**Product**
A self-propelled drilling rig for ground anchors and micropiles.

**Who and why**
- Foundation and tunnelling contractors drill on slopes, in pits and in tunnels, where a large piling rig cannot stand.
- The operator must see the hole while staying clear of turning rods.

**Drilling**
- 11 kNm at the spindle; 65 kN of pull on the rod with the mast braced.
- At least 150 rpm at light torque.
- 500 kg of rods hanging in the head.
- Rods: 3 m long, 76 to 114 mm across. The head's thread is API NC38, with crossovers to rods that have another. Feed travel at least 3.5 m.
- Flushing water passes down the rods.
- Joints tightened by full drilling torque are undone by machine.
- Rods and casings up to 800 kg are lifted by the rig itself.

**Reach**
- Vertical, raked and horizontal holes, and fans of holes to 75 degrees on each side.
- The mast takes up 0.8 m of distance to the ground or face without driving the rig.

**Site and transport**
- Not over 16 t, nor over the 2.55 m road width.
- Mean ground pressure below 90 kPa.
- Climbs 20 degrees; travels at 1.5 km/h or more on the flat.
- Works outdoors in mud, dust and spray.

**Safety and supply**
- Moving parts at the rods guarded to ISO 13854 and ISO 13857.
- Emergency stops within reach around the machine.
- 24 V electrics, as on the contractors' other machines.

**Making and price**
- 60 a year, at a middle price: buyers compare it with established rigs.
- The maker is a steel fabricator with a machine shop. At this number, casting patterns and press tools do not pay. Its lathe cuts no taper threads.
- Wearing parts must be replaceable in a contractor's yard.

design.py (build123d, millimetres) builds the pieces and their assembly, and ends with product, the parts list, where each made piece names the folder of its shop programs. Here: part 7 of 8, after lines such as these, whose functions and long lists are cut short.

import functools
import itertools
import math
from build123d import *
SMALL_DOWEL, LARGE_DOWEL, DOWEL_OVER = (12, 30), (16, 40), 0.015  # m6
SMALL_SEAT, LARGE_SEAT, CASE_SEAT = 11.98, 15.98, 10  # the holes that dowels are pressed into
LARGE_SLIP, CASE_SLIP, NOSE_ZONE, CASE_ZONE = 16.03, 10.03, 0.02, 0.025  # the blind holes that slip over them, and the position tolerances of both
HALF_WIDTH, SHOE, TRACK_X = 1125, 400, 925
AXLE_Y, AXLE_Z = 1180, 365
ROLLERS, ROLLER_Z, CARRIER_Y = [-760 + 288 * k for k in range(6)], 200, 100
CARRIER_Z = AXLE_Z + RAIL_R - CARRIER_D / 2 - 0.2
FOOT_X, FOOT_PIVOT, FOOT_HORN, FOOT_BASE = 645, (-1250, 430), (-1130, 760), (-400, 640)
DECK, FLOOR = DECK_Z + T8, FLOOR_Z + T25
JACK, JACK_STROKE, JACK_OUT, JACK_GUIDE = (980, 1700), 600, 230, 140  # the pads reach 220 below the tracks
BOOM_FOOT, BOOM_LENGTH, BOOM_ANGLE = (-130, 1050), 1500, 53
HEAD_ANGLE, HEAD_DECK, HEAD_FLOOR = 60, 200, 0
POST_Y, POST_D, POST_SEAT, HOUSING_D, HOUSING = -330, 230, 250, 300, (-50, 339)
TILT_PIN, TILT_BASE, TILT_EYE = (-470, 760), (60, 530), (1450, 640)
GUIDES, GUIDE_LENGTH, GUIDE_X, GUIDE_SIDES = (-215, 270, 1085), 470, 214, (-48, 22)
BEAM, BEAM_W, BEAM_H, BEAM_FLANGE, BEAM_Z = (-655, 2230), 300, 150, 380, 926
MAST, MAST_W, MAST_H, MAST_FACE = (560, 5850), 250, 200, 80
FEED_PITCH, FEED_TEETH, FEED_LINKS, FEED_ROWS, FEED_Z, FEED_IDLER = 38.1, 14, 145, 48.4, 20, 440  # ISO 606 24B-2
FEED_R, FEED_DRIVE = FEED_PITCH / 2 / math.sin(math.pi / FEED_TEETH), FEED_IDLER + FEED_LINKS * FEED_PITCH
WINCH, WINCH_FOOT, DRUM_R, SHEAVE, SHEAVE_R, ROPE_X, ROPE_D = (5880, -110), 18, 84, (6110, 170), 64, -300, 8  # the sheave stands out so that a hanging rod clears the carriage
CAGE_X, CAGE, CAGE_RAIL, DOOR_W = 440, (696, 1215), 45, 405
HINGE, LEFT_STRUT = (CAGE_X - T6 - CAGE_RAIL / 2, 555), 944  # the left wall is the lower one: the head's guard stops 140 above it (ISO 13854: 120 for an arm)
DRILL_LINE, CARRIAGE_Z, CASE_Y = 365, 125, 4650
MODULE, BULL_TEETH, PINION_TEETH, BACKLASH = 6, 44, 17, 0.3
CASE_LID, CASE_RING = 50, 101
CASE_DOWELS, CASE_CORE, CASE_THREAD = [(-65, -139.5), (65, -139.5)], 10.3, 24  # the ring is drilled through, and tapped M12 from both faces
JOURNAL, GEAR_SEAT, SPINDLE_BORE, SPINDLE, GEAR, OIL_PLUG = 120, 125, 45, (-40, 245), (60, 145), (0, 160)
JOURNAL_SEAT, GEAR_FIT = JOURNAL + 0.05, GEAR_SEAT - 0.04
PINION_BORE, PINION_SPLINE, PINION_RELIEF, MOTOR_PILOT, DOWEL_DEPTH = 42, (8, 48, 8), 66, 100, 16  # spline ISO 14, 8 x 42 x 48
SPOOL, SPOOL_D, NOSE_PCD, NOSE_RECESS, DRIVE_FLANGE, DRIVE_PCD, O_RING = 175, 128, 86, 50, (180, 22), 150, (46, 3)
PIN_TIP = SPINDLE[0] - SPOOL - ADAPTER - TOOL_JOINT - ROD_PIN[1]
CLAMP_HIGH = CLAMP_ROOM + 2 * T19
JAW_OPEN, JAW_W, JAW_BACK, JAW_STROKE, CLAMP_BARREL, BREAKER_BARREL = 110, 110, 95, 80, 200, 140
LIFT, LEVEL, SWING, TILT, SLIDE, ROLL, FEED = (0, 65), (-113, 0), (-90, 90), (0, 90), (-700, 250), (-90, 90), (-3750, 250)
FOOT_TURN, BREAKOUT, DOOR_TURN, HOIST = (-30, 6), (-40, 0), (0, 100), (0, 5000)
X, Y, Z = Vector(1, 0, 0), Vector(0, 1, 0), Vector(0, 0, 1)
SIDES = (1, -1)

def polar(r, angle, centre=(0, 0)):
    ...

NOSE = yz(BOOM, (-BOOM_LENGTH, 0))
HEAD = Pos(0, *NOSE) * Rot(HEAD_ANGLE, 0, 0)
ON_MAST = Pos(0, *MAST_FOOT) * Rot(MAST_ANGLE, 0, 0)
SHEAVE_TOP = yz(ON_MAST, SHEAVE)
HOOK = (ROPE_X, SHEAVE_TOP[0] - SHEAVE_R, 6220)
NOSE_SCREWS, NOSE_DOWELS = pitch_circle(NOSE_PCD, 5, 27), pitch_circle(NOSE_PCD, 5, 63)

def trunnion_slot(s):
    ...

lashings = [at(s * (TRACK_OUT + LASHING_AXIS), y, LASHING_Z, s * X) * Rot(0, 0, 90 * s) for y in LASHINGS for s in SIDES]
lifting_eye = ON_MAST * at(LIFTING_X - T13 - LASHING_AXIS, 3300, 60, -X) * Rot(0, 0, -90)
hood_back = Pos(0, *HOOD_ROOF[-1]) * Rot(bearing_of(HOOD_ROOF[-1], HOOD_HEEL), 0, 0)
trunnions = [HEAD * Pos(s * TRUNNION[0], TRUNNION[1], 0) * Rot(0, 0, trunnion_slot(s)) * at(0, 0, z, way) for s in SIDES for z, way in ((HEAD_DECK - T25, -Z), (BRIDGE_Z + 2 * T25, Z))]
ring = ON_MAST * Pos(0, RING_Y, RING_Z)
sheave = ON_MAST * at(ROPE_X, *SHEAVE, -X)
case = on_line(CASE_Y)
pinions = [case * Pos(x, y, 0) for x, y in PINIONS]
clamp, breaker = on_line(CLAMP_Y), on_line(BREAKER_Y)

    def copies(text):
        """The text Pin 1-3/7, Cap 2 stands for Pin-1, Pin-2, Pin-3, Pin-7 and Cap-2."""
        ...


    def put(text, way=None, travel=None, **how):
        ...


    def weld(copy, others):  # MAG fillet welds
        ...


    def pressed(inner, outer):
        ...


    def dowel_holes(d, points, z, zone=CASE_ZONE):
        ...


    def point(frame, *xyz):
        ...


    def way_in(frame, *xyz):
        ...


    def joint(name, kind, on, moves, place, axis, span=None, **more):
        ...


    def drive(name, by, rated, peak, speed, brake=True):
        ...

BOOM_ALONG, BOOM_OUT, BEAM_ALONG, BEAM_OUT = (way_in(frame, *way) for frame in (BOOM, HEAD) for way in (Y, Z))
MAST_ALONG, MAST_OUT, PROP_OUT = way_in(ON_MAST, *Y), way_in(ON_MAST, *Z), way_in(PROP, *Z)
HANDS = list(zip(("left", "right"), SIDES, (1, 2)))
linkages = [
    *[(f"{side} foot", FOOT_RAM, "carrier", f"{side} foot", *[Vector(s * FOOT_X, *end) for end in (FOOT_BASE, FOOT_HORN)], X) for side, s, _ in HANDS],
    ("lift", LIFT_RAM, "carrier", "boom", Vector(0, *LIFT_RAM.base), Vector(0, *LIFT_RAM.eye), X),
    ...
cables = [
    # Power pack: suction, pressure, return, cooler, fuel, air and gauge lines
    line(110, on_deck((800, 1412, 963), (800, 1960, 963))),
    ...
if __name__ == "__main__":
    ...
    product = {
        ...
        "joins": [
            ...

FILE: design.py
            *weld("Large nut plate-7", "Right deck 1"), *weld("Large nut plate-8", "Right deck 1"), *weld("Large nut plate-9", "Right deck 1"), *weld("Large nut plate-10", "Right deck 1"),
            *weld("Large nut plate-11", "Right deck 1"), *weld("Large nut plate-12", "Right deck 1"), *weld("Large nut plate-13", "Right deck 1"), *weld("Large nut plate-14", "Right deck 1"),
            *weld("Large nut plate-15", "Right deck 1"), *weld("Large nut plate-16", "Right deck 1"), *weld("Large nut plate-17", "Left deck 1"), *weld("Large nut plate-18", "Left deck 1"),
            *weld("Large nut plate-19", "Right deck 1"), *weld("Large nut plate-20", "Right deck 1"), *weld("Large nut plate-21", "Left deck 1"), *weld("Large nut plate-22", "Left deck 1"),
            *weld("Large nut plate-23", "Left deck 1"), *weld("Large nut plate-24", "Left deck 1"), *weld("Engine floor-1", "Frame cheek 1-2, Rear beam 1-3"),
            *weld("Battery frame-1", "Engine floor 1"), *weld("Rest post-1", "Left deck 1, Right deck 1"), *weld("Rest collar-1", "Rest post 1"), *weld("Rest fork-1", "Rest post 1"),
            *weld("Rest fork-2", "Rest post 1"), *weld("Rest saddle-1", "Rest post 1, Rest fork 1-2"),
            *weld("Drive cheek-1", "Cross beam 2"), *weld("Drive cheek-2", "Cross beam 2"), *weld("Drive housing-1", "Drive cheek 1, Track inner plate 1"),
            *weld("Drive housing-2", "Drive cheek 2, Track inner plate 2"), *weld("Roller rail-1", "Track outer plate 1"), *weld("Roller rail-2", "Track inner plate 1"),
            *weld("Roller rail-3", "Track inner plate 2"), *weld("Roller rail-4", "Track outer plate 2"),
            *weld("Foot tongue-1", "Tongue cheek 1-2"), *weld("Foot tongue-2", "Tongue cheek 3-4"), *weld("Front tie-1", "Tongue cheek 1-4"),
            *weld("Tongue boss-1", "Tongue cheek 1-2"), *weld("Tongue boss-2", "Tongue cheek 3-4"), *weld("Hose sill-1", "Engine floor 1"),
            # Left foot
            *weld("Foot arm-1", "Foot tube 1"), *weld("Foot arm-2", "Foot tube 1"), *weld("Foot sole-1", "Foot tube 1, Foot arm 1-2"), *weld("Foot end-1", "Foot tube 1, Foot sole 1"),
            *weld("Foot end-2", "Foot tube 1, Foot sole 1"), *weld("Foot cleat-1", "Foot sole 1"), *weld("Foot cleat-2", "Foot sole 1"), *weld("Foot gusset-1", "Foot tube 1, Foot arm 1"),
            *weld("Foot strap-1", "Foot arm 1-2"), *weld("Foot strap-2", "Foot arm 1-2"), *weld("Horn strap-1", "Foot arm 1-2"),
            # Right foot
            *weld("Foot arm-3", "Foot tube 2"), *weld("Foot arm-4", "Foot tube 2"), *weld("Foot sole-2", "Foot tube 2, Foot arm 3-4"), *weld("Foot end-3", "Foot tube 2, Foot sole 2"),
            *weld("Foot end-4", "Foot tube 2, Foot sole 2"), *weld("Foot cleat-3", "Foot sole 2"), *weld("Foot cleat-4", "Foot sole 2"), *weld("Foot gusset-2", "Foot tube 2, Foot arm 4"),
            *weld("Foot strap-3", "Foot arm 3-4"), *weld("Foot strap-4", "Foot arm 3-4"), *weld("Horn strap-2", "Foot arm 3-4"),
            # Fuel tank
            *weld("Tank end-1", "Tank shell 1"), *weld("Tank end-2", "Tank shell 1"), *weld("Tank base-1", "Tank shell 1, Tank end 1-2"), *weld("Filter flange-1", "Tank shell 1"),
            *weld("Tank boss-1", "Tank base 1"),
            # Oil tank
            *weld("Tank end-3", "Tank shell 2"), *weld("Oil tank back-1", "Tank shell 2"), *weld("Suction spigot-1", "Oil tank back 1"), *weld("Return spigot-1", "Oil tank back 1"),
            *weld("Tank base-2", "Tank shell 2, Tank end 3, Oil tank back 1"), *weld("Filter flange-2", "Tank shell 2"),
            *weld("Tank baffle-1", "Oil tank back 1"), *weld("Tank boss-2", "Tank base 2"), *weld("Tank boss-3", "Oil tank back 1"), *weld("Manhole ring-1", "Oil tank back 1"),
            ["Suction valve-1", "Suction spigot-1", "clamp"],
            # Hood
            *weld("Hood side-1", "Hood roof 1"), *weld("Hood side-2", "Hood roof 1"), *weld("Hood front-1", "Hood roof 1, Hood side 1-2"), *weld("Hood back-1", "Hood roof 1, Hood side 1-2"),
            *weld("Hood sill-1", "Hood side 1"), *weld("Hood sill-2", "Hood side 2"), *weld("Small nut plate-1", "Hood side 1"), *weld("Small nut plate-2", "Hood side 2"),
            *weld("Small nut plate-3", "Hood side 1"), *weld("Small nut plate-4", "Hood side 2"), *weld("Small nut plate-5", "Hood side 1"), *weld("Small nut plate-6", "Hood side 2"),
            *weld("Small nut plate-7", "Hood side 1"), *weld("Small nut plate-8", "Hood side 2"), *weld("Small nut plate-9", "Hood side 1"), *weld("Small nut plate-10", "Hood side 2"),
            *weld("Small nut plate-11", "Hood side 1"), *weld("Small nut plate-12", "Hood side 2"),
            *weld("Cooler baffle-1", "Hood roof 1, Hood back 1"), *weld("Baffle return-1", "Hood roof 1, Hood side 2, Cooler baffle 1"),
            *weld("Hood back-1", "Small nut plate 13-20"), *weld("Hood front-1", "Small nut plate 21-24"), ["Edge trim-1", "Hood front-1", "glue"],
            # Boom
            *weld("Boom side-1", "Boom web 1"), *weld("Boom side-2", "Boom web 1"), *weld("Pivot boss-1", "Boom side 1"), *weld("Pivot boss-2", "Boom side 2"),
            *weld("Pivot boss-3", "Boom side 1"), *weld("Pivot boss-4", "Boom side 2"), *weld("Eye boss-3", "Boom side 1"), *weld("Eye boss-4", "Boom side 2"),
            *weld("Eye boss-5", "Boom side 1"), *weld("Eye boss-6", "Boom side 2"), *weld("Boom bulkhead-1", "Boom web 1, Boom side 1-2"),
            *weld("Boom bulkhead-2", "Boom web 1, Boom side 1-2"), *weld("Boom web-2", "Boom side 1-2, Boom bulkhead 1-2"),
            *weld("Boom hoop-1", "Boom side 1"), *weld("Boom hoop-2", "Boom side 2"),
            # Swing head
            *weld("Head floor-1", "Post housing 1"), *weld("Head cheek-1", "Head floor 1"), *weld("Head cheek-2", "Head floor 1"), *weld("Pivot ring-3", "Head cheek 1"),
            *weld("Pivot ring-4", "Head cheek 2"), *weld("Left block bracket-1", "Head cheek 1"), *weld("Right block bracket-1", "Head cheek 2"),
            *weld("Head deck-1", "Post housing 1, Head cheek 1-2"), *weld("Head spine-1", "Head deck 1"), *weld("Head spine-2", "Head deck 1"), *weld("Eye boss-7", "Head spine 1"),
            *weld("Eye boss-8", "Head spine 2"), *weld("Head web-1", "Head deck 1, Head spine 1-2"), *weld("Head prow-1", "Head deck 1, Head web 1"),
            *weld("Head bridge-1", "Head spine 1-2, Head web 1, Head prow 1, Seat doubler 2/4"), *weld("Head deck-1", "Seat doubler 1/3"),
            # Yoke
            *weld("Yoke drum-1", "Lower ear plate 1"), *weld("Upper ear plate-1", "King post 1, Yoke drum 1"),
            *weld("Yoke web-1", "Upper ear plate 1"), *weld("Yoke web-2", "Upper ear plate 1"), *weld("Yoke top-1", "King post 1, Yoke web 1-2"),
            *weld("Yoke cheek-1", "Upper ear plate 1, Yoke web 1-2, Yoke top 1"), *weld("Yoke cheek-2", "Upper ear plate 1, Yoke web 1-2, Yoke top 1"),
            *weld("Pivot ring-5", "Yoke cheek 1"), *weld("Pivot ring-6", "Yoke cheek 2"), *weld("Eye boss-9", "Yoke cheek 1"), *weld("Eye boss-10", "Yoke cheek 2"),
            # Front cover
            *weld("Cover right side-1", "Cover roof 1"), *weld("Cover left side-1", "Cover roof 1"), *weld("Cover post-1", "Cover roof 1, Cover right side 1"),
            *weld("Cover post-2", "Cover roof 1"), *weld("Gauge panel-1", "Cover roof 1, Cover left side 1, Cover post 2"), *weld("Cover sill-1", "Cover right side 1"),
            *weld("Cover sill-2", "Cover left side 1"), *weld("Hatch ring-1", "Cover roof 1"), *weld("Hatch ring-2", "Cover roof 1"), *weld("Small nut plate-25", "Cover left side 1"),
            *weld("Small nut plate-26", "Cover left side 1"), *weld("Small nut plate-27", "Cover left side 1"), *weld("Small nut plate-28", "Cover left side 1"),
            # Cradle
            *weld("Cradle side-1", "Cradle floor 1"), *weld("Cradle side-2", "Cradle floor 1"), *weld("Pivot boss-5", "Cradle side 1"), *weld("Pivot boss-6", "Cradle side 2"),
            *weld("Eye boss-11", "Cradle side 1"), *weld("Eye boss-12", "Cradle side 2"), *weld("Eye boss-13", "Cradle side 1"), *weld("Eye boss-14", "Cradle side 2"),
            *weld("Cradle strip-1", "Cradle side 1"), *weld("Cradle strip-2", "Cradle side 2"), *weld("Cradle rib-1", "Cradle side 1, Cradle strip 1"),
            *weld("Cradle rib-2", "Cradle side 1, Cradle strip 1"), *weld("Cradle rib-3", "Cradle side 1, Cradle strip 1"), *weld("Cradle rib-4", "Cradle side 1, Cradle strip 1"),
            *weld("Cradle rib-5", "Cradle side 2, Cradle strip 2"), *weld("Cradle rib-6", "Cradle side 2, Cradle strip 2"), *weld("Cradle rib-7", "Cradle side 2, Cradle strip 2"),
            *weld("Cradle rib-8", "Cradle side 2, Cradle strip 2"), *weld("Hose guide-1", "Cradle side 2, Cradle strip 2"),
            # Beam
            *weld("Beam tube-1", "Beam flange 1"), *weld("Beam end-1", "Beam flange 1, Beam tube 1"), *weld("Beam end-2", "Beam flange 1, Beam tube 1"), *weld("Beam lug-1", "Beam flange 1"),
            *weld("Beam lug-2", "Beam flange 1"), *weld("Prop side-1", "Beam tube 1"), *weld("Prop side-2", "Beam tube 1"), *weld("Prop web-1", "Prop side 1-2"),
            *weld("Prop web-2", "Prop side 1-2"), *weld("Prop top-1", "Prop side 1-2"), *weld("Hose guard-1", "Beam tube 1"), *weld("Pedestal side-1", "Beam tube 1"),
            *weld("Pedestal side-2", "Beam tube 1"), *weld("Pedestal web-1", "Pedestal side 1-2"), *weld("Pedestal web-2", "Pedestal side 1-2"),
            *weld("Ring plate-1", "Pedestal side 1-2, Pedestal web 1-2"),
            # Mast
            *weld("Mast rail-1", "Mast tube 1"), *weld("Mast rail-2", "Mast tube 1"), *weld("Foot side-1", "Mast tube 1"), *weld("Foot side-2", "Mast tube 1"),
            *weld("Take up lug-1", "Foot side 1"), *weld("Take up lug-2", "Foot side 2"), *weld("Mast rail-1", "Feed stop 1/3"), *weld("Mast rail-2", "Feed stop 2/4"),
            *weld("Foot back-1", "Foot side 1-2"), *weld("Foot face-1", "Foot side 1-2"), *weld("Foot plate-1", "Foot side 1-2, Foot back 1, Foot face 1"),
            *weld("Hose bracket-1", "Foot side 1-2"), *weld("Clamp riser-1", "Foot side 2"), *weld("Clamp riser-2", "Foot side 1"),
            *weld("Saddle rib-1", "Mast tube 1"), *weld("Saddle rib-2", "Mast tube 1"), *weld("Saddle web-1", "Mast tube 1, Saddle rib 1-2"),
            *weld("Saddle web-2", "Mast tube 1, Saddle rib 1-2"), *weld("Ring plate-2", "Saddle rib 1-2, Saddle web 1-2"), *weld("Lifting arm-1", "Saddle web 2"),
            *weld("Lifting plate-1", "Lifting arm 1"), *weld("Lifting flange-1", "Lifting plate 1"), *weld("Lashing block-5", "Lifting plate 1"), *weld("Valve plate-1", "Mast tube 1"),
            *weld("Crown left-1", "Mast tube 1"), *weld("Crown right-1", "Mast tube 1"), *weld("Crown cap-1", "Crown left 1, Crown right 1"), *weld("Sheave arm-1", "Crown right 1"),
            *weld("Sheave cheek-1", "Sheave arm 1"), *weld("Sheave cheek-2", "Sheave arm 1"), *weld("Winch guard-1", "Crown right 1"), *weld("Crown hoop-1", "Crown right 1"),
            *weld("Guard bar-1", "Winch guard 1, Crown hoop 1"), *weld("Guard bar-2", "Winch guard 1, Crown hoop 1"),
            *weld("Tray arm-1", "Mast tube 1"), *weld("Tray arm-2", "Mast tube 1"), *weld("Tray arm-3", "Mast tube 1"), *weld("Tray-1", "Tray arm 2-3"), *weld("Small nut plate-29", "Tray 1"),
            *weld("Small nut plate-30", "Tray 1"), *weld("Small nut plate-31", "Tray 1"), *weld("Small nut plate-32", "Tray 1"), *weld("Bulkhead-1", "Tray arm 1"),
            *weld("Foot rib-1", "Foot face 1"), *weld("Foot rib-2", "Foot face 1"), *weld("Hose hanger-1", "Foot back 1"), *weld("Pipe clamp-1", "Tray 1"), *weld("Pipe clamp-2", "Tray 1"),
            # Rod adapter
            *weld("Rod adapter-1", "Tool joint 1"),
            # Carriage
            *weld("Chain anchor-1", "Carriage plate 1"), *weld("Head guard-1", "Carriage plate 1"), *weld("Guard end-1", "Carriage plate 1, Head guard 1"),
            # Holding clamp
            *weld("Clamp bottom-1", "Clamp base 1"), *weld("Clamp top-1", "Clamp base 1"), *weld("Jaw guide-1", "Clamp bottom 1, Clamp top 1"),
            *weld("Jaw guide-2", "Clamp bottom 1, Clamp top 1"), *weld("Jaw guide-3", "Clamp bottom 1, Clamp top 1"), *weld("Jaw guide-4", "Clamp bottom 1, Clamp top 1"),
            *weld("Clamp side-1", "Clamp bottom 1, Clamp top 1, Jaw guide 1-2"), *weld("Clamp side-2", "Clamp bottom 1, Clamp top 1, Jaw guide 3-4"),

            *weld("Clamp wing-1", "Clamp bottom 1, Clamp top 1, Breakout lug 1-2"), *weld("Clamp base-1", "Breakout lug 1-2"),
            # Breakout clamp
            *weld("Jaw guide-5", "Breaker bottom 1"), *weld("Jaw guide-6", "Breaker bottom 1"), *weld("Jaw guide-7", "Breaker bottom 1"), *weld("Jaw guide-8", "Breaker bottom 1"),
            *weld("Clamp side-3", "Breaker bottom 1, Jaw guide 5-6"), *weld("Clamp side-4", "Breaker bottom 1, Jaw guide 7-8"), *weld("Breaker top-1", "Jaw guide 5-8, Clamp side 3-4"),
            # Left cage side
            *weld("Cage bracket-1", "Cage flange 1"), *weld("Cage strut-1", "Cage flange 1"), *weld("Left cage side-1", "Cage bracket 1, Cage strut 1"),
            *weld("Cage rail-1", "Cage bracket 1, Left cage side 1"),
            # Right cage side
            *weld("Cage bracket-2", "Cage flange 2"), *weld("Cage strut-2", "Cage flange 2"), *weld("Cage side-1", "Cage bracket 2, Cage strut 2"),
            *weld("Cage rail-2", "Cage bracket 2, Cage side 1"),
            # Left door
            *weld("Door shaft-1", "Door stile 1"), *weld("Door rail-1", "Door stile 1"), *weld("Door rail-2", "Door stile 1"), *weld("Door post-1", "Door rail 1-2"),
            *weld("Door panel-1", "Door stile 1, Door rail 1-2, Door post 1"),
            ["Door pane-1", "Door panel-1", "glue"], ["Safety edge-1", "Door rail-2", "glue"],
            # Right door
            *weld("Door shaft-2", "Door stile 2"), *weld("Door rail-3", "Door stile 2"), *weld("Door rail-4", "Door stile 2"), *weld("Door post-2", "Door rail 3-4"),
            *weld("Door panel-2", "Door stile 2, Door rail 3-4, Door post 2"),
            ["Door pane-2", "Door panel-2", "glue"], ["Safety edge-2", "Door rail-3", "glue"],
            # Bushes, bearings, dowels and seals
            ["Pivot bush-1", "Pivot boss-1", "press"], ["Pivot bush-2", "Pivot boss-2", "press"], ["Pivot bush-3", "Pivot boss-3", "press"], ["Pivot bush-4", "Pivot boss-4", "press"],
            ["Post bush-1", "Post housing-1", "press"], ["Post bush-2", "Post housing-1", "press"], ["Pivot bush-5", "Pivot boss-5", "press"], ["Pivot bush-6", "Pivot boss-6", "press"],
            ["Main cup-1", "Lower cover-1", "press"], ["Main cone-1", "Spindle-1", "press"], ["Pinion bearing outer-1", "Lower cover-1", "press"],
            ["Pinion bearing outer-2", "Lower cover-1", "press"], ["Dowel-1", "Lower cover-1", "press"], ["Dowel-2", "Lower cover-1", "press"], ["Dowel-3", "Case ring-1", "press"],
            ["Dowel-4", "Case ring-1", "press"], ["Main cup-2", "Upper cover-1", "press"], ["Main cone-2", "Spindle-1", "press"], ["Lip seal-1", "Lower cover-1", "press"],
            ["Lip seal-2", "Upper cover-1", "press"],
            *pressed("Dowel 12x30 1-20", "Pivot ring 1-2, Eye boss 1-4, Pivot ring 3-4, Eye boss 5-10, Pivot ring 5-6, Eye boss 11-14"),
            *pressed("Dowel 16x40 1-5", "Spindle 1"), *pressed("Dowel 16x40 6-9", "Drive flange 1"),
            *pressed("Trunnion bush 1-4", "Trunnion bearing 1-4"), *pressed("Sheave bearing outer 1", "Sheave 1"), *[[f"Track plug-{k}", f"Track outer plate-{k}", "snap"] for _, _, k in HANDS],
            *pressed("Dust cap 1-6", "Hose block 1"), *pressed("Foot bush 1-2", "Tongue boss 1-2"), *pressed("Base bush 1-2", "Foot tongue 1-2"),
        ],
        # Blind dowel holes are finished on the mill, to close positions. The rod adapter is reamed while it is screwed to its drive flange, and the pair is match-marked.
        "tolerances": {
            "Spindle": {"datums": [(JOURNAL / 2 - 5, 0, SPINDLE[0]), (JOURNAL_SEAT / 2, 0, 0)], "features": dowel_holes(LARGE_SEAT, NOSE_DOWELS, SPINDLE[0] + LARGE_DOWEL[1] / 4, NOSE_ZONE)},
            "Drive flange": {"datums": [(SPOOL_D / 2 - 6, 0, 0), (SPOOL_D / 2, 0, -SPOOL / 2)], "features": dowel_holes(LARGE_SLIP, NOSE_DOWELS, -LARGE_DOWEL[1] / 4, NOSE_ZONE)},
            "Lower cover": {"features": dowel_holes(CASE_SEAT, CASE_DOWELS, CASE_LID - DOWEL_DEPTH / 2)},
            "Case ring": {"features": dowel_holes(CASE_SLIP, CASE_DOWELS, DOWEL_DEPTH / 2) + dowel_holes(CASE_SEAT, CASE_DOWELS, CASE_RING - DOWEL_DEPTH / 2)},
            "Upper cover": {"features": dowel_holes(CASE_SLIP, CASE_DOWELS, DOWEL_DEPTH / 2)},
            "together": [["Drive flange", "Rod adapter"]],
        },
        "joints": [
            *[joint(f"{side} track", "hinge", "carrier", f"{side} sprocket", (s * TRACK_X, AXLE_Y, AXLE_Z), X) for side, s, _ in HANDS],
            *[joint(f"{side} idler", "hinge", "carrier", f"{side} idler", (s * TRACK_X, -AXLE_Y, AXLE_Z), X) for side, s, _ in HANDS],
            *[joint(f"roller {k}", "hinge", "carrier", f"roller {k}", (s * TRACK_X, y, ROLLER_Z), X) for k, (s, y) in enumerate(itertools.product(SIDES, ROLLERS), 1)],
            *[joint(f"{side} carrier roller", "hinge", "carrier", f"{side} carrier roller", (s * TRACK_X, CARRIER_Y, CARRIER_Z), X) for side, s, _ in HANDS],
            *[joint(f"lashing ring {k}", "hinge", on, f"lashing ring {k}", place.position, way_in(place, *X), (0, 180), holds_by=copies(f"Lashing block {k}, Lashing eye {k}"))
                for k, (on, place) in enumerate([*[("carrier", place) for place in lashings], ("mast", lifting_eye)], 1)],
            *[joint(f"{side} foot", "hinge", "carrier", f"{side} foot", (s * FOOT_X, *FOOT_PIVOT), X, FOOT_TURN) for side, s, _ in HANDS],
            *[joint(f"{side} jack", "slide", "carrier", f"{side} jack", (s * JACK[0], JACK[1], FLOOR), -Z, (0, JACK_STROKE)) for side, s, _ in HANDS],
            joint("lift", "hinge", "carrier", "boom", (0, *BOOM_FOOT), X, LIFT),
            joint("levelling", "hinge", "boom", "swing head", (0, *NOSE), X, LEVEL),
            joint("swing", "hinge", "swing head", "yoke", point(HEAD, 0, POST_Y, HEAD_DECK), BEAM_OUT, SWING),
            joint("tilt", "hinge", "yoke", "cradle", point(HEAD, 0, *TILT_PIN), X, TILT),
            joint("slide", "slide", "cradle", "beam", point(HEAD, 0, GUIDES[1], BEAM_Z), BEAM_ALONG, SLIDE),
            joint("roll", "hinge", "beam", "mast", ring.position, MAST_OUT, ROLL),
            joint("feed", "slide", "mast", "carriage", point(ON_MAST, 0, CASE_Y, MAST_FACE), MAST_ALONG, FEED),
            joint("feed sprocket", "hinge", "mast", "feed sprocket", point(ON_MAST, 0, FEED_DRIVE, FEED_Z), X),
            joint("feed idler", "hinge", "mast", "feed idler", point(ON_MAST, 0, FEED_IDLER, FEED_Z), X),
            joint("spindle", "hinge", "carriage", "spindle", case.position, MAST_ALONG),
            *[joint(f"{side} pinion", "hinge", "carriage", f"{side} pinion", place.position, MAST_ALONG) for side, place in zip(("right", "left"), pinions)],
            joint("breakout", "hinge", "mast", "breaker", breaker.position, MAST_ALONG, BREAKOUT),
            *[joint(f"{side} jaw", "slide", "mast", f"{side} jaw", point(clamp, s * JAW_OPEN, 0, CLAMP_HIGH / 2), -s * X, (0, JAW_STROKE)) for side, s, _ in HANDS],
            *[joint(f"{side} breaker jaw", "slide", "breaker", f"{side} breaker jaw", point(breaker, s * JAW_OPEN, 0, CLAMP_HIGH / 2), -s * X, (0, JAW_STROKE)) for side, s, _ in HANDS],
            *[joint(f"{side} door", "hinge", "mast", f"{side} door", point(ON_MAST, s * HINGE[0], CAGE[1], HINGE[1]), s * MAST_ALONG, DOOR_TURN) for side, s, _ in HANDS],
            joint("winch", "hinge", "mast", "winch drum", point(ON_MAST, ROPE_X, *WINCH), X),
            joint("sheave", "hinge", "mast", "sheave", sheave.position, X),
            # The hook hangs plumb
            joint("hook", "cord", "mast", "hook", (*HOOK[:2], SHEAVE_TOP[1]), -Z, HOIST),
            *[joint(f"{name} barrel", "hinge", on, f"{name} barrel", base, axis) for name, _, on, _, base, _, axis in linkages],
            *[joint(f"{name} stroke", "slide", f"{name} barrel", f"{name} rod", base, (eye - base).normalized(), ram.travel) for name, ram, _, _, base, eye, _ in linkages],
        ],
        "loops": [{"between": [f"{name} rod", link], "at": eye, "axis": axis} for name, _, _, link, _, eye, axis in linkages],
        "couples": [
            *[{"follows": f"{side} idler", "drive": f"{side} track", "between": [f"Idler-{k}", f"Sprocket-{k}"], "belt": f"Track-{k}"} for side, _, k in HANDS],
            {"follows": "feed sprocket", "drive": "feed", "ratio": -360 / FEED_TEETH / FEED_PITCH, "between": ["Feed sprocket-1", "Chain anchor-1"], "belt": "Feed chain-1"},
            {"follows": "feed idler", "drive": "feed sprocket", "between": ["Feed idler-1", "Feed sprocket-1"], "belt": "Feed chain-1"},
            *[{"follows": f"{side} pinion", "drive": "spindle", "ratio": -BULL_TEETH / PINION_TEETH, "between": [f"Pinion-{k}", "Bull gear-1"]} for side, k in (("right", 1), ("left", 2))],
            {"follows": "hook", "drive": "winch", "ratio": math.radians(DRUM_R), "drum": "Winch drum-1"},
        ],
        # Lift, levelling, swing and tilt are rated at 250 bar and peak at 280, where their linkage is weakest; with the boom level, where it carries most, the lift gives 315 kNm.
        # Swing and spindle name one of their two cylinders or motors, and are rated for both
        # Each swing cylinder passes its dead centre 35 degrees to its own side, where the other one's stroke sensor has its changeover valve cross its ports.
        # The feed's full force needs the mast's foot on the ground or the face; the controller holds a free mast to 35 kN.
        # From the strokes of lift, levelling, swing, tilt and slide, and the roll encoder, it stops the beam short of the hose blocks and the mast short of the carrier.
        "drives": [
            *[drive(f"{side} track", f"Travel motor {k}, Travel hub {k}", 16000, 18000, 125) for side, _, k in HANDS],
            *[drive(f"{side} foot", f"Foot barrel {k}, Foot rod {k}", 36000, 42000, 6) for side, _, k in HANDS],
            *[drive(f"{side} jack", f"Jack barrel {k}, Jack rod {k}", 135000, 158000, 50) for side, _, k in HANDS],
            drive("lift", "Lift barrel 1, Lift rod 1", 205000, 230000, 4),
            drive("levelling", "Levelling barrel 1, Levelling rod 1", 143000, 160000, 4),
            drive("swing", "Swing barrel 1, Swing rod 1", 78000, 87000, 5),
            drive("tilt", "Tilt barrel 1, Tilt rod 1", 93000, 104000, 4),
            drive("slide", "Slide barrel 1, Slide rod 1", 195000, 220000, 60),
            drive("roll", "Slew housing 1, Slew ring 1", 48000, 56000, 6),
            drive("feed", "Feed gearbox 1, Feed shaft 1", 88000, 99000, 420),  # 65 kN on the rod, and the friction of the pads at full torque
            drive("spindle", "Head motor 1, Head motor shaft 1", 11000, 13000, 620, brake=False),
            drive("breakout", "Breakout barrel 1, Breakout rod 1", 22000, 26000, 10),
            *[drive(f"{side} jaw", f"Clamp barrel {k}, Clamp ram {k}", 225000, 265000, 30) for side, _, k in HANDS],
            *[drive(f"{side} breaker jaw", f"Breaker barrel {k}, Breaker ram {k}", 225000, 265000, 30) for side, _, k in HANDS],
            *[drive(f"{side} door", f"Door actuator {k}, Door hub {k}", 50, 60, 40) for side, _, k in HANDS],
            drive("winch", "Winch frame 1, Winch drum 1", 850, 1000, 335),
        ],
        "tools": [{"on": "Tool joint-1", "at": point(case, 0, 0, PIN_TIP), "payload_kg": 500}],
        # Diesel 115 kW: two piston pumps, 280 bar and 330 l/min, feed the deck valve bank, and through it the mast's; the gear pump drives oil through the cooler.
        # Each function has its own section. The deck's fifteen: two tracks, two feet, two jacks, lift, levelling, swing, tilt, slide, roll, flushing pump, feed and spindle.
        # The mast's nine: winch, holding clamp, breakout clamp, breakout and two doors, with three spare.
        # The speed valve on the carriage puts the head's motors in parallel for 103 rpm, or in series for 206 rpm at half the torque.
        # 24 V rail: two batteries and the 80 A alternator, through the isolator to the starter (50 mm2), and through a 20 A fuse beside it and a 15 A fuse on the stop board to
        # the controller (3 A), valve banks (4 A, with eight sections at work), one changeover valve at a time (1 A), the drilling pilot valve (1 A), display and reel (1 A), lamp and beacon (2 A) and the mast module
        # with the speed valve that it switches (2 A).
        # Four stop buttons lie in series: on the hood, at the display and at each side of the cage. Any one drops both relays of the stop board, which cut the dump valve's coil
        # and so every drive; all brakes are applied by springs or check valves. The doors' switches and safety edges lie in series with the pilot valve of spindle and feed, in the deck valve bank.
        # The controller slows the feed to 80 mm/s while the head's lower face passes the doors' tops, so that it stops within the edges' give.
        # Both loops have their own cores in the bundle. The changeover valves and stroke sensors are wired along their hoses to the harness at the left hose block,
        # but those of lift and levelling to the harness at the deck valve bank; each sensor has a 4 to 20 mA input of the controller.
        # The mast module reads the roll and depth encoders and the spindle's pickup, and sends them over CAN.
        "cables": cables,
        "order": [
            {"group": "main frame", "steps": [
                put("Frame web 1"), put("Frame cheek 1", X, 10), put("Frame cheek 2", -X, 10), put("Pivot ring 1", X, 40), put("Pivot ring 2", -X, 40), put("Eye boss 1", X, 40),
                put("Eye boss 2", -X, 40), put("Cross beam 1-2", X, 970), put("Front tie 1", X, 970), put("Tongue cheek 2", X, 170), put("Tongue cheek 3", -X, 170),
                put("Foot tongue 1", X, 140), put("Foot tongue 2", -X, 140), put("Tongue cheek 1", X, 120), put("Tongue cheek 4", -X, 120), put("Tongue boss 1", X, 90), put("Tongue boss 2", -X, 90),
                put("Tongue stub 1", X, 10), put("Tongue stub 2", -X, 10), put("Drive cheek 1", X, 170), put("Drive cheek 2", -X, 170), put("Drive housing 1", X, 10),
                put("Drive housing 2", -X, 10), put("Track inner plate 1", X, 10), put("Track inner plate 2", -X, 10), put("Spring anchor 1", X, 10), put("Spring anchor 2", -X, 10),
                put("Track outer plate 1", X, 10), put("Track outer plate 2", -X, 10), put("Idler guide 1/3/5/7", Z, 170), put("Idler guide 2/4/6/8", -Z, 170),
                put("Roller rail 1-4", -Z, 130), put("Track top 1-2", Z, 80),
                put("Lashing block 1, Lashing eye 1", X, 10), put("Lashing block 2, Lashing eye 2", -X, 10), put("Lashing block 3, Lashing eye 3", X, 10),
                put("Lashing block 4, Lashing eye 4", -X, 10), put("Outrigger 1-2", Z, 420), put("Rear beam 1-3", Z, 650), put("Left deck 1", Z, 400), put("Right deck 1", Z, 400),
                put("Large nut plate 1", path=[X * 5, -MAST_OUT * 770]), put("Large nut plate 2", -Z, 90), put("Large nut plate 3", path=[-X * 5, -MAST_OUT * 770]),
                put("Large nut plate 4", -Z, 90), put("Large nut plate 5", path=[-Z * 90, -X * 500]), put("Large nut plate 6", -Y, 510),
                put("Large nut plate 7", path=[Y * 5, -MAST_OUT * 590]), put("Large nut plate 8", -Y, 510), put("Large nut plate 9", -Y, 460), put("Large nut plate 10", -Z, 70),
                put("Large nut plate 11", -Y, 460), put("Large nut plate 12", -Y, 260), put("Large nut plate 13", -Z, 70), put("Large nut plate 14", -Y, 100),
                put("Large nut plate 15", -Y, 180), put("Large nut plate 16", -Y, 100), put("Large nut plate 17", -Z, 630), put("Large nut plate 18", path=[Y * 5, -MAST_OUT * 1470]),
                put("Large nut plate 19", -Z, 90), put("Large nut plate 20", path=[-X * 5, -MAST_OUT * 720]), put("Large nut plate 21", -Z, 90),
                put("Large nut plate 22", path=[-X * 5, -MAST_OUT * 720]), put("Large nut plate 23", -Z, 90), put("Large nut plate 24", path=[Y * 5, -MAST_OUT * 710]),
                put("Engine floor 1", Z, 550), put("Battery frame 1", Z, 10), put("Rest post 1", Z, 10), put("Rest sleeve 1", X, 150), put("Rest collar 1", Z, 970), put("Rest fork 1", Y, 10),
                put("Rest fork 2", -Y, 10), put("Rest saddle 1", Z, 140), put("Hose sill 1", Z, 220),
            ]},
            put("@main frame"), put("Bolt M16x160 1", X, 200), put("Nut M16 1", -X, 40),
            put("Idler yoke 1, Idler 1", -Y, 1150), put("Idler yoke 2, Idler 2", -Y, 1150), put("Bolt M16x45 1-4", Y, 50),
            *[put(f"Roller shaft {k}, Track roller {k}", -Z, 140) for k in range(1, 2 * len(ROLLERS) + 1)], put("Bolt M16x90 1-48", -Z, 160),
            put("Carrier bracket 1, Carrier roller 1", Z, 70), put("Carrier bracket 2, Carrier roller 2", -X, 310),
            put("Bolt M12x25 1-2", Z, 120), put("Bolt M12x25 3", path=[Z * 40, -X * 60]), put("Bolt M12x25 4", path=[Z * 40, -Y * 1500]), put("Tensioner hatch 1", X, 10),
            put("Tensioner hatch 2", -X, 10), put("Bolt M10x25 1/3", X, 35), put("Bolt M10x25 2/4", -X, 35), put("Track plug 1", X, 30), put("Track plug 2", -X, 30),
            put("Travel motor 1, Travel hub 1", X, 250), put("Travel motor 2, Travel hub 2", -X, 250), put("Bolt M16x45 5-12", path=[-X * 290, -Z * 440]),
            put("Bolt M16x45 13-20", path=[X * 290, -Z * 440]), put("Sprocket 1", X, 220), put("Sprocket 2", -X, 220), put("Bolt M16x50 1-8", X, 200), put("Bolt M16x50 9-16", -X, 200),
            {"group": "left foot", "steps": [
                put("Foot tube 1"), put("Foot arm 1", -X, 190), put("Foot arm 2", -X, 100), put("Foot sole 1", -Z, 10), put("Foot end 1", -X, 30), put("Foot end 2", X, 30),
                put("Foot cleat 1", -Y, 30), put("Foot cleat 2", -Z, 10), put("Foot gusset 1", -Y, 200), put("Foot strap 1-2", -X, 200), put("Horn strap 1", -Y, 90),
            ]},
            {"group": "right foot", "steps": [
                put("Foot tube 2"), put("Foot arm 3", X, 100), put("Foot arm 4", -X, 420), put("Foot sole 2", -Z, 10), put("Foot end 3", -X, 30), put("Foot end 4", X, 30),
                put("Foot cleat 3", -Y, 30), put("Foot cleat 4", -Z, 10), put("Foot gusset 2", -Y, 200), put("Foot strap 3-4", X, 200), put("Horn strap 2", -Y, 90),
            ]},
            put("Foot bush 1", -X, 90), put("Foot bush 2", X, 90), put("Base bush 1", -X, 40), put("Base bush 2", X, 40), put("@left foot", -Y, 400), put("@right foot", -Y, 400),
            put("Foot pin 1", -X, 140), put("Foot pin 2", X, 140), put("Bolt M10x30 1-3, Grease nipple 1", -X, 40), put("Bolt M10x30 4-6, Grease nipple 2", X, 40),
            put("Foot barrel 1, Foot rod 1", Z, 230),
            put("Foot barrel 2, Foot rod 2", Z, 230), put("Fork pin 1", X, 100), put("Fork pin 2", -X, 100), put("Fork cap 1-2", Z, 180), put("Bolt M12x25 5", path=[-X * 40, -Z * 60]),
            put("Bolt M12x25 6", path=[X * 40, Z * 150]), put("Horn pin 1", X, 140), put("Horn pin 2", -X, 140), put("Fork cap 3-4", Z, 100),
            put("Bolt M12x25 7", path=[-X * 40, -Z * 740]), put("Bolt M12x25 8", path=[X * 40, Z * 80]), put("Track 1-2", in_place="wound"), put("Jack barrel 1, Jack rod 1", Z, 190),
            put("Jack barrel 2, Jack rod 2", Z, 190), put("Bolt M16x45 21-28", Z, 600), put("Jack pad 1", -Z, 10), put("Jack pad 2", -Z, 10), put("Bolt M20x50 1-2", -Z, 80),
            put("Engine mount 1-4", Z, 30), put("Engine 1", Z, 520), put("Bolt M16x45 29/31", Z, 1290), put("Bolt M16x45 30", path=[Z * 60, X * 220]),
            put("Bolt M16x45 32", path=[Z * 60, X * 920]), put("Pump stack 1", X, 10), put("Bolt M12x35 1-4", X, 570), put("Cooler 1", -X, 470),
            put("Bolt M10x30 7", path=[Z * 40, Y * 220]), put("Bolt M10x30 8", path=[Z * 40, Y * 700]), put("Bolt M10x30 9-10", Z, 1090), put("Battery 1", Z, 1270),
            put("Battery 2", Z, 230), put("Battery bar 1", Z, 1060), put("Bolt M10x230 1-2", Z, 1290),
            {"group": "fuel tank", "steps": [
                put("Tank shell 1"), put("Tank end 1", -Y, 20), put("Tank end 2", Y, 20), put("Tank base 1", -Z, 10), put("Filter flange 1", Z, 10), put("Tank boss 1", -Z, 10),
            ]},
            put("@fuel tank", path=[Z * 30, -X * 1350]),
            {"group": "oil tank", "steps": [
                put("Tank shell 2"), put("Tank end 3", -Y, 20), put("Oil tank back 1", Y, 20), put("Suction spigot 1", Y, 40), put("Return spigot 1", Y, 40),
                put("Tank baffle 1", -Z, 430), put("Tank base 2", -Z, 10), put("Tank boss 2", -Z, 10), put("Tank boss 3", Y, 20), put("Manhole ring 1", Y, 20),
                put("Filter flange 2", Z, 10),
            ]},
            {"group": "fitted oil tank", "steps": [
                put("@oil tank"), put("Manhole gasket 1", Y, 20), put("Manhole cover 1", Y, 20), put("Bolt M8x20 1-8", Y, 30), put("Sight glass 1", Y, 20),
                put("Suction valve 1", Y, 50),
            ]},
            put("@fitted oil tank", Z, 30), put("Oil plug 1-2", -Z, 90), put("Bolt M10x25 5-12", Z, 1890), put("Tank filter 1-2", Z, 530), put("Bolt M8x20 9-12", Z, 100),
            put("Deck valve bank 1", Z, 330), put("Control box 1", Z, 20), put("Bolt M8x12 1-4", Z, 120), put("Stop board 1", Z, 90), put("Screw M3x8 1-4", Z, 100),
            put("Controller 1", Z, 90), put("Screw M5x12 1-2", Z, 100), put("Control lid 1", Z, 10), put("Screw M5x12 3-6", Z, 20), put("Flushing pump 1", Z, 10),
            put("Line oiler 1", -X, 520), put("Water valve 1", Z, 10), put("Bolt M10x30 11-22/25-26", Z, 720), put("Bolt M10x30 23-24", path=[Z * 40, -X * 440]),
            {"group": "hood", "steps": [
                put("Hood roof 1"), put("Hood side 1", X, 10), put("Hood side 2", -X, 10), put("Hood front 1", -Y, 20), put("Hood back 1", Y, 120), put("Hood sill 1", -Z, 190),
                put("Hood sill 2", -Z, 190), put("Small nut plate 1-2/9-12", -Z, 730), put("Small nut plate 3", path=[-X * 20, -Z * 730]),
                put("Small nut plate 4", path=[X * 20, -Z * 730]), put("Small nut plate 5", path=[-X * 20, -Z * 1270]), put("Small nut plate 6", path=[X * 20, -Z * 1270]),
                put("Small nut plate 7", path=[-X * 5, -MAST_ALONG * 1440]), put("Small nut plate 8", path=[X * 5, -MAST_ALONG * 1440]), put("Cooler baffle 1", -Z, 1400),
                put("Baffle return 1", -Z, 1400), put("Small nut plate 13-20", path=[-Y * 20, -Z * 1000]), put("Small nut plate 21-24", path=[Y * 20, -Z * 1000]),
            ]},
            {"group": "fitted hood", "steps": [
                put("@hood"), put("Edge trim 1", -Z, 600), put("Beacon 1", Vector(0, 0.0543, 0.9985), 30), put("Nut M12 1", Vector(0, -0.0543, -0.9985), 220), put("Hood vent 1", -Y, 20),
                put("Bolt M8x16 1-2", -Y, 30), put("Nut M8 1", path=[Y * 20, -Z * 260]), put("Nut M8 2", path=[Y * 20, -Z * 910]), put("Stop button 1", -Y, 30),
                put("Isolator 1", -Y, 30), put("Air cleaner 1", -Y, 50), put("Nut M12 2", path=[Y * 40, -Z * 530]), put("Nut M12 3", path=[Y * 20, -Z * 300]),
                put("Nut M12 4-5", path=[Y * 20, -Z * 1060]), put("Fuse holder 1", path=[Y * 20, -Z * 310]), put("Nut M12 6", -Y, 20),
            ]},
            put("@fitted hood", Z, 2180), put("Bolt M10x25 13", path=[Z * 90, -X * 50]), put("Bolt M10x25 14", path=[Z * 200, -X * 50]), put("Bolt M10x25 15", path=[Z * 90, X * 50]),
            put("Bolt M10x25 16", path=[Z * 200, X * 50]), put("Hood door 1", X, 10), put("Hood door 2", -X, 10), put("Bolt M8x16 3/5/7/9/11/13", X, 30),
            put("Bolt M8x16 4/6/8/10/12/14", -X, 30), put("Rear door 1-2", Y, 100), put("Bolt M8x16 15-22", way_in(hood_back, *Z), 100), put("Belt hatch 1", path=[-Y * 80, -X * 700]), put("Bolt M8x16 23-26", -Y, 40),
            {"group": "boom", "steps": [
                put("Boom web 1"), put("Boom side 1", X, 10), put("Boom side 2", -X, 10), put("Pivot boss 1/3", X, 80), put("Pivot boss 2/4", -X, 80), put("Eye boss 3/5", X, 40),
                put("Eye boss 4/6", -X, 40), put("Boom bulkhead 1", BOOM_OUT, 540), put("Boom bulkhead 2", BOOM_OUT, 540), put("Boom web 2", BOOM_OUT, 330),
                put("Boom hoop 1", X, 20), put("Boom hoop 2", -X, 20),
            ]},
            {"group": "bushed boom", "steps": [
                put("@boom"), put("Pivot bush 1/3", X, 70), put("Pivot bush 2/4", -X, 70), put("Grease nipple 3-4", path=[-BOOM_ALONG * 20, BOOM_OUT * 340]),
                put("Grease nipple 5-6", -BOOM_ALONG, 50),
            ]},
            put("@bushed boom", Z, 240), put("Pivot pin 1", X, 430), put("Pivot cap 1", X, 10), put("Pivot cap 2", Z, 180), put("Bolt M16x40 1-2", X, 50), put("Dowel 12x30 1", X, 50),
            put("Bolt M16x40 3-4", -X, 50), put("Dowel 12x30 2", -X, 50),
            {"group": "lift cylinder", "steps": [
                put("Lift barrel 1, Lift rod 1"), put("Rod eye 1", Vector(0, -0.5179, 0.8554), 50),
            ]},
            put("@lift cylinder", -Y, 980), put("Long eye pin 1", path=[X * 450, -Z * 10]), put("Eye cap 1-2", -Z, 270), put("Bolt M16x40 5-6", path=[X * 40, -Z * 240]),
            put("Dowel 12x30 3", path=[X * 40, -Z * 240]), put("Bolt M16x40 7-8", path=[-X * 40, Z * 760]), put("Dowel 12x30 4", path=[-X * 40, Z * 760]), put("Short eye pin 1", X, 370),
            put("Eye cap 3", X, 10), put("Eye cap 4", -X, 10), put("Bolt M16x40 9-10", X, 50), put("Dowel 12x30 5", X, 50), put("Bolt M16x40 11-12", -X, 50), put("Dowel 12x30 6", -X, 50),
            {"group": "swing head", "steps": [
                put("Post housing 1"), put("Head floor 1", -BEAM_OUT, 80), put("Head cheek 1", X, 10), put("Head cheek 2", -X, 10), put("Pivot ring 3", X, 40),
                put("Pivot ring 4", -X, 40), put("Left block bracket 1", X, 10), put("Right block bracket 1", -X, 10), put("Head deck 1", BEAM_OUT, 40),
                put("Head spine 1", BEAM_OUT, 10), put("Head spine 2", BEAM_OUT, 10), put("Eye boss 7", X, 390), put("Eye boss 8", -X, 390), put("Head web 1", BEAM_OUT, 170),
                put("Head prow 1", BEAM_OUT, 170), put("Head bridge 1", BEAM_OUT, 10), put("Seat doubler 1/3", -BEAM_OUT, 10), put("Seat doubler 2/4", BEAM_OUT, 10),
            ]},
            {"group": "yoke", "steps": [
                put("Lower ear plate 1"), put("Yoke drum 1", BEAM_OUT, 10), put("Upper ear plate 1", BEAM_OUT, 10), put("King post 1", BEAM_OUT, 440), put("Yoke web 1-2", BEAM_OUT, 20),
                put("Yoke top 1", BEAM_OUT, 40), put("Yoke cheek 1", X, 240), put("Yoke cheek 2", -X, 240), put("Pivot ring 5", X, 40), put("Pivot ring 6", -X, 40),
                put("Eye boss 9", X, 40), put("Eye boss 10", -X, 40),
            ]},
            {"group": "swing joint", "steps": [
                put("@swing head"), put("Post bush 1", -BEAM_OUT, 70), put("Post bush 2", BEAM_OUT, 70), put("Grease nipple 7", -BEAM_ALONG, 20), put("Hose block 1", BEAM_OUT, 160),
                put("Hose block 2", BEAM_OUT, 160), put("Bolt M10x60 1-4", BEAM_OUT, 170), put("Dust cap 1-6", BEAM_OUT, 120), put("Changeover valve 1", X, 380),
                put("Changeover valve 2", -X, 380), put("Bolt M10x70 1-2", X, 380), put("Bolt M10x70 3-4", -X, 380), put("@yoke", BEAM_OUT, 410),
                put("Post cap 1", -BEAM_OUT, 10), put("Bolt M20x50 3-8", -BEAM_OUT, 60),
            ]},
            put("@swing joint", MAST_OUT, 220), put("Pivot pin 2", X, 740), put("Pivot cap 3-4", Y, 270), put("Bolt M16x40 13-14", X, 350), put("Dowel 12x30 7", X, 350),
            put("Bolt M16x40 15-16", -X, 350), put("Dowel 12x30 8", -X, 350),
            {"group": "levelling cylinder", "steps": [
                put("Levelling barrel 1, Levelling rod 1"), put("Rod eye 2", Vector(0, -0.5721, 0.8202), 50),
            ]},
            put("@levelling cylinder", BEAM_ALONG, 1150), put("Short eye pin 2", X, 390), put("Eye cap 5", X, 30), put("Eye cap 6", Z, 1390), put("Bolt M16x40 17-18", X, 60),
            put("Dowel 12x30 9", X, 60), put("Bolt M16x40 19-20", -X, 620), put("Dowel 12x30 10", -X, 620), put("Short eye pin 3", X, 710), put("Eye cap 7-8", BEAM_ALONG, 200),
            put("Bolt M16x40 21-22", X, 380), put("Dowel 12x30 11", X, 380), put("Bolt M16x40 23-24", -X, 380), put("Dowel 12x30 12", -X, 380),
            *[put(f"Swing barrel {k}, Swing rod {k}", way_in(HEAD, *polar(1, trunnion_slot(s))), 400) for _, s, k in HANDS],
            *[{"group": f"trunnion bearing {k}", "steps": [put(f"Trunnion bearing {k}"), put(f"Trunnion bush {k}", (-1) ** k * BEAM_OUT, 60)]} for k in range(1, len(trunnions) + 1)],
            put("@trunnion bearing 1", path=[-BEAM_OUT * 80, X * 240]), put("@trunnion bearing 2", BEAM_OUT, 80), put("@trunnion bearing 3", path=[-BEAM_OUT * 80, -X * 240]),
            put("@trunnion bearing 4", BEAM_OUT, 80), put("Bolt M12x45 1-5", path=[-BEAM_OUT * 70, X * 220]), put("Bolt M12x45 11-15", path=[-BEAM_OUT * 70, -X * 220]),
            put("Bolt M12x45 6-10/16-20", BEAM_OUT, 70), put("Ear pin 1", BEAM_OUT, 140), put("Ear pin 2", BEAM_OUT, 140), put("Bolt M10x30 27-32", BEAM_OUT, 40),
            {"group": "front cover", "steps": [
                put("Cover roof 1"), put("Cover right side 1", -X, 10), put("Cover left side 1", X, 10), put("Cover post 1", -Y, 20), put("Cover post 2", -Y, 10),
                put("Gauge panel 1", -Y, 20), put("Cover sill 1", -X, 10), put("Cover sill 2", -Z, 60), put("Hatch ring 1", -Z, 260), put("Hatch ring 2", -Z, 260),
                put("Small nut plate 25-26", Y, 50), put("Small nut plate 27-28", -Z, 280),
            ]},
            {"group": "fitted cover", "steps": [
                put("@front cover"), put("Gauge 1-10", -Y, 60), put("Nut M12 7-16", Y, 30), put("Cable reel 1", -Y, 70), put("Nut M20 1", Y, 30),
                put("Work lamp 1", Vector(0, -0.2961, 0.9552), 30), put("Nut M12 17", Vector(0, 0.2961, -0.9552), 170), put("Display 1", path=[-X * 5, Y * 880]),
                put("Screw M6x12 1-4", X, 20), put("Stop button 2", X, 40), put("Nut M12 18", path=[-X * 30, Y * 520]),
            ]},
            put("@fitted cover", path=[-BOOM_ALONG * 90, Z * 1540]), put("Bolt M8x16 27", Z, 790), put("Bolt M8x16 28", path=[Z * 20, -X * 590]),
            put("Bolt M8x16 29-30", path=[Z * 90, X * 50]), put("Service door 1", X, 10), put("Bolt M8x16 31-34", X, 30), put("Tank hatch 1", Z, 10), put("Tank hatch 2", Z, 10),
            put("Bolt M8x16 35-38", Z, 30),
            {"group": "tilt cylinder", "steps": [
                put("Tilt barrel 1, Tilt rod 1"), put("Rod eye 3", Vector(0, 0.4301, 0.9028), 50),
            ]},
            put("@tilt cylinder", BEAM_ALONG, 150), put("Long eye pin 2", X, 740), put("Eye cap 9-10", BEAM_ALONG, 140), put("Bolt M16x40 25-26", X, 360), put("Dowel 12x30 13", X, 360),
            put("Bolt M16x40 27-28", -X, 360), put("Dowel 12x30 14", -X, 360),
            {"group": "cradle", "steps": [
                put("Cradle floor 1"), put("Cradle side 1", X, 10), put("Cradle side 2", -X, 10), put("Pivot boss 5", X, 80), put("Pivot boss 6", -X, 80), put("Eye boss 11/13", X, 40),
                put("Eye boss 12/14", -X, 40), put("Cradle strip 1", BEAM_OUT, 10), put("Cradle strip 2", BEAM_OUT, 10), put("Cradle rib 1-4", X, 80), put("Cradle rib 5-8", -X, 80),
                put("Hose guide 1", -X, 80),
            ]},
            {"group": "bushed cradle", "steps": [
                put("@cradle"), put("Pivot bush 5", X, 150), put("Pivot bush 6", -X, 150), put("Grease nipple 8-9", -BEAM_ALONG, 50),
            ]},
            put("@bushed cradle", MAST_OUT, 250), put("Pivot pin 3", X, 460), put("Pivot cap 5", X, 50), put("Pivot cap 6", -X, 50), put("Bolt M16x40 29-30", X, 70),
            put("Dowel 12x30 15", X, 70), put("Bolt M16x40 31-32", -X, 70), put("Dowel 12x30 16", -X, 70), put("Short eye pin 4", X, 370), put("Eye cap 11", X, 10),
            put("Eye cap 12", -X, 10), put("Bolt M16x40 33-34", X, 50), put("Dowel 12x30 17", X, 50), put("Bolt M16x40 35-36", -X, 50), put("Dowel 12x30 18", -X, 50),
            put("Slide barrel 1, Slide rod 1", BEAM_ALONG, 1560), put("Short eye pin 5", X, 430), put("Eye cap 13", X, 80), put("Eye cap 14", -X, 80), put("Bolt M16x40 37-38", X, 100),
            put("Dowel 12x30 19", X, 100), put("Bolt M16x40 39-40", -X, 100), put("Dowel 12x30 20", -X, 100), put("Liner shim 1-6", BEAM_OUT, 70), put("Guide liner 1-6", BEAM_OUT, 70),
            put("Guide shim 1-6", BEAM_OUT, 70),
            {"group": "beam", "steps": [
                put("Beam flange 1"), put("Beam tube 1", BEAM_OUT, 10), put("Beam end 1", -BEAM_ALONG, 20), put("Beam end 2", BEAM_ALONG, 20), put("Beam lug 1", -BEAM_OUT, 10),
                put("Beam lug 2", -X, 190), put("Prop side 1", X, 80), put("Prop side 2", -X, 80), put("Prop web 1", -Y, 610), put("Prop web 2", PROP_OUT, 610),
                put("Prop top 1", PROP_OUT, 10), put("Hose guard 1", BEAM_OUT, 10), put("Pedestal side 1", MAST_OUT, 90), put("Pedestal side 2", MAST_OUT, 90),
                put("Pedestal web 1", MAST_OUT, 130), put("Pedestal web 2", MAST_OUT, 130), put("Ring plate 1", MAST_OUT, 10),
            ]},
            {"group": "fitted beam", "steps": [
                put("@beam"), put("Prop pad 1", PROP_OUT, 10), put("Washer 1-2", PROP_OUT, 10), put("Bolt M10x45 1-2", PROP_OUT, 60),
            ]},
            put("@fitted beam", BEAM_OUT, 200), put("Beam guide 1-6", BEAM_OUT, 170), put("Bolt M16x80 1-36", BEAM_OUT, 90), put("Grease nipple 10-15", BEAM_OUT, 20),
            put("Fork pin 3", X, 230), put("Fork cap 5", Y, 100), put("Bolt M12x25 9", -X, 180), put("Slew housing 1, Slew ring 1", MAST_OUT, 10),
            put("Bolt M20x60 1-4/13-16", path=[-MAST_OUT * 65, MAST_ALONG * 640]), put("Bolt M20x60 5-7", path=[-MAST_OUT * 65, X * 400]),
            put("Bolt M20x60 9-11", path=[-MAST_OUT * 65, -X * 400]), put("Bolt M20x60 8/12", path=[-MAST_OUT * 65, -MAST_ALONG * 100, MAST_OUT * 300]),
            {"group": "mast", "steps": [
                put("Mast tube 1"), put("Mast rail 1", MAST_OUT, 10), put("Mast rail 2", MAST_OUT, 10), put("Foot side 1", X, 40), put("Foot side 2", -X, 40),
                put("Take up lug 1", X, 10), put("Take up lug 2", -X, 10), put("Feed stop 1/3", MAST_OUT, 10), put("Feed stop 2/4", MAST_OUT, 10), put("Foot back 1", -MAST_OUT, 10),
                put("Foot face 1", MAST_OUT, 40), put("Foot plate 1", -MAST_ALONG, 10), put("Foot rib 1-2", MAST_OUT, 20), put("Hose bracket 1", -MAST_OUT, 10),
                put("Hose hanger 1", -MAST_OUT, 10), put("Clamp riser 1", MAST_OUT, 10), put("Clamp riser 2", MAST_OUT, 10),
                put("Saddle rib 1", -MAST_OUT, 10), put("Saddle rib 2", -MAST_OUT, 10), put("Saddle web 1", X, 40), put("Saddle web 2", -X, 40), put("Ring plate 2", -MAST_OUT, 10),
                put("Lifting arm 1", -X, 20), put("Lifting plate 1", -X, 10), put("Lifting flange 1", -X, 60), put("Lashing block 5, Lashing eye 5", -X, 50),
                put("Valve plate 1", -X, 40), put("Crown left 1", X, 40), put("Crown right 1", -X, 40), put("Crown cap 1", MAST_ALONG, 30), put("Sheave arm 1", -X, 10),
                put("Sheave cheek 1", -X, 90), put("Sheave cheek 2", -X, 40), put("Winch guard 1", -X, 150), put("Crown hoop 1", -X, 700), put("Guard bar 1-2", -MAST_ALONG, 400),
                put("Tray arm 1-3", X, 40), put("Tray 1", MAST_OUT, 10), put("Pipe clamp 1-2", MAST_OUT, 130), put("Small nut plate 29-31", -MAST_OUT, 70),
                put("Small nut plate 32", X, 130), put("Bulkhead 1", MAST_OUT, 10),
            ]},
            {"group": "rod adapter", "steps": [
                put("Rod adapter 1"), put("Tool joint 1", -MAST_ALONG, 20),
            ]},
            {"group": "upper cover", "steps": [
                put("Upper cover 1"), put("Shim 1", -MAST_ALONG, 50), put("Main cup 2", -MAST_ALONG, 50),
            ]},
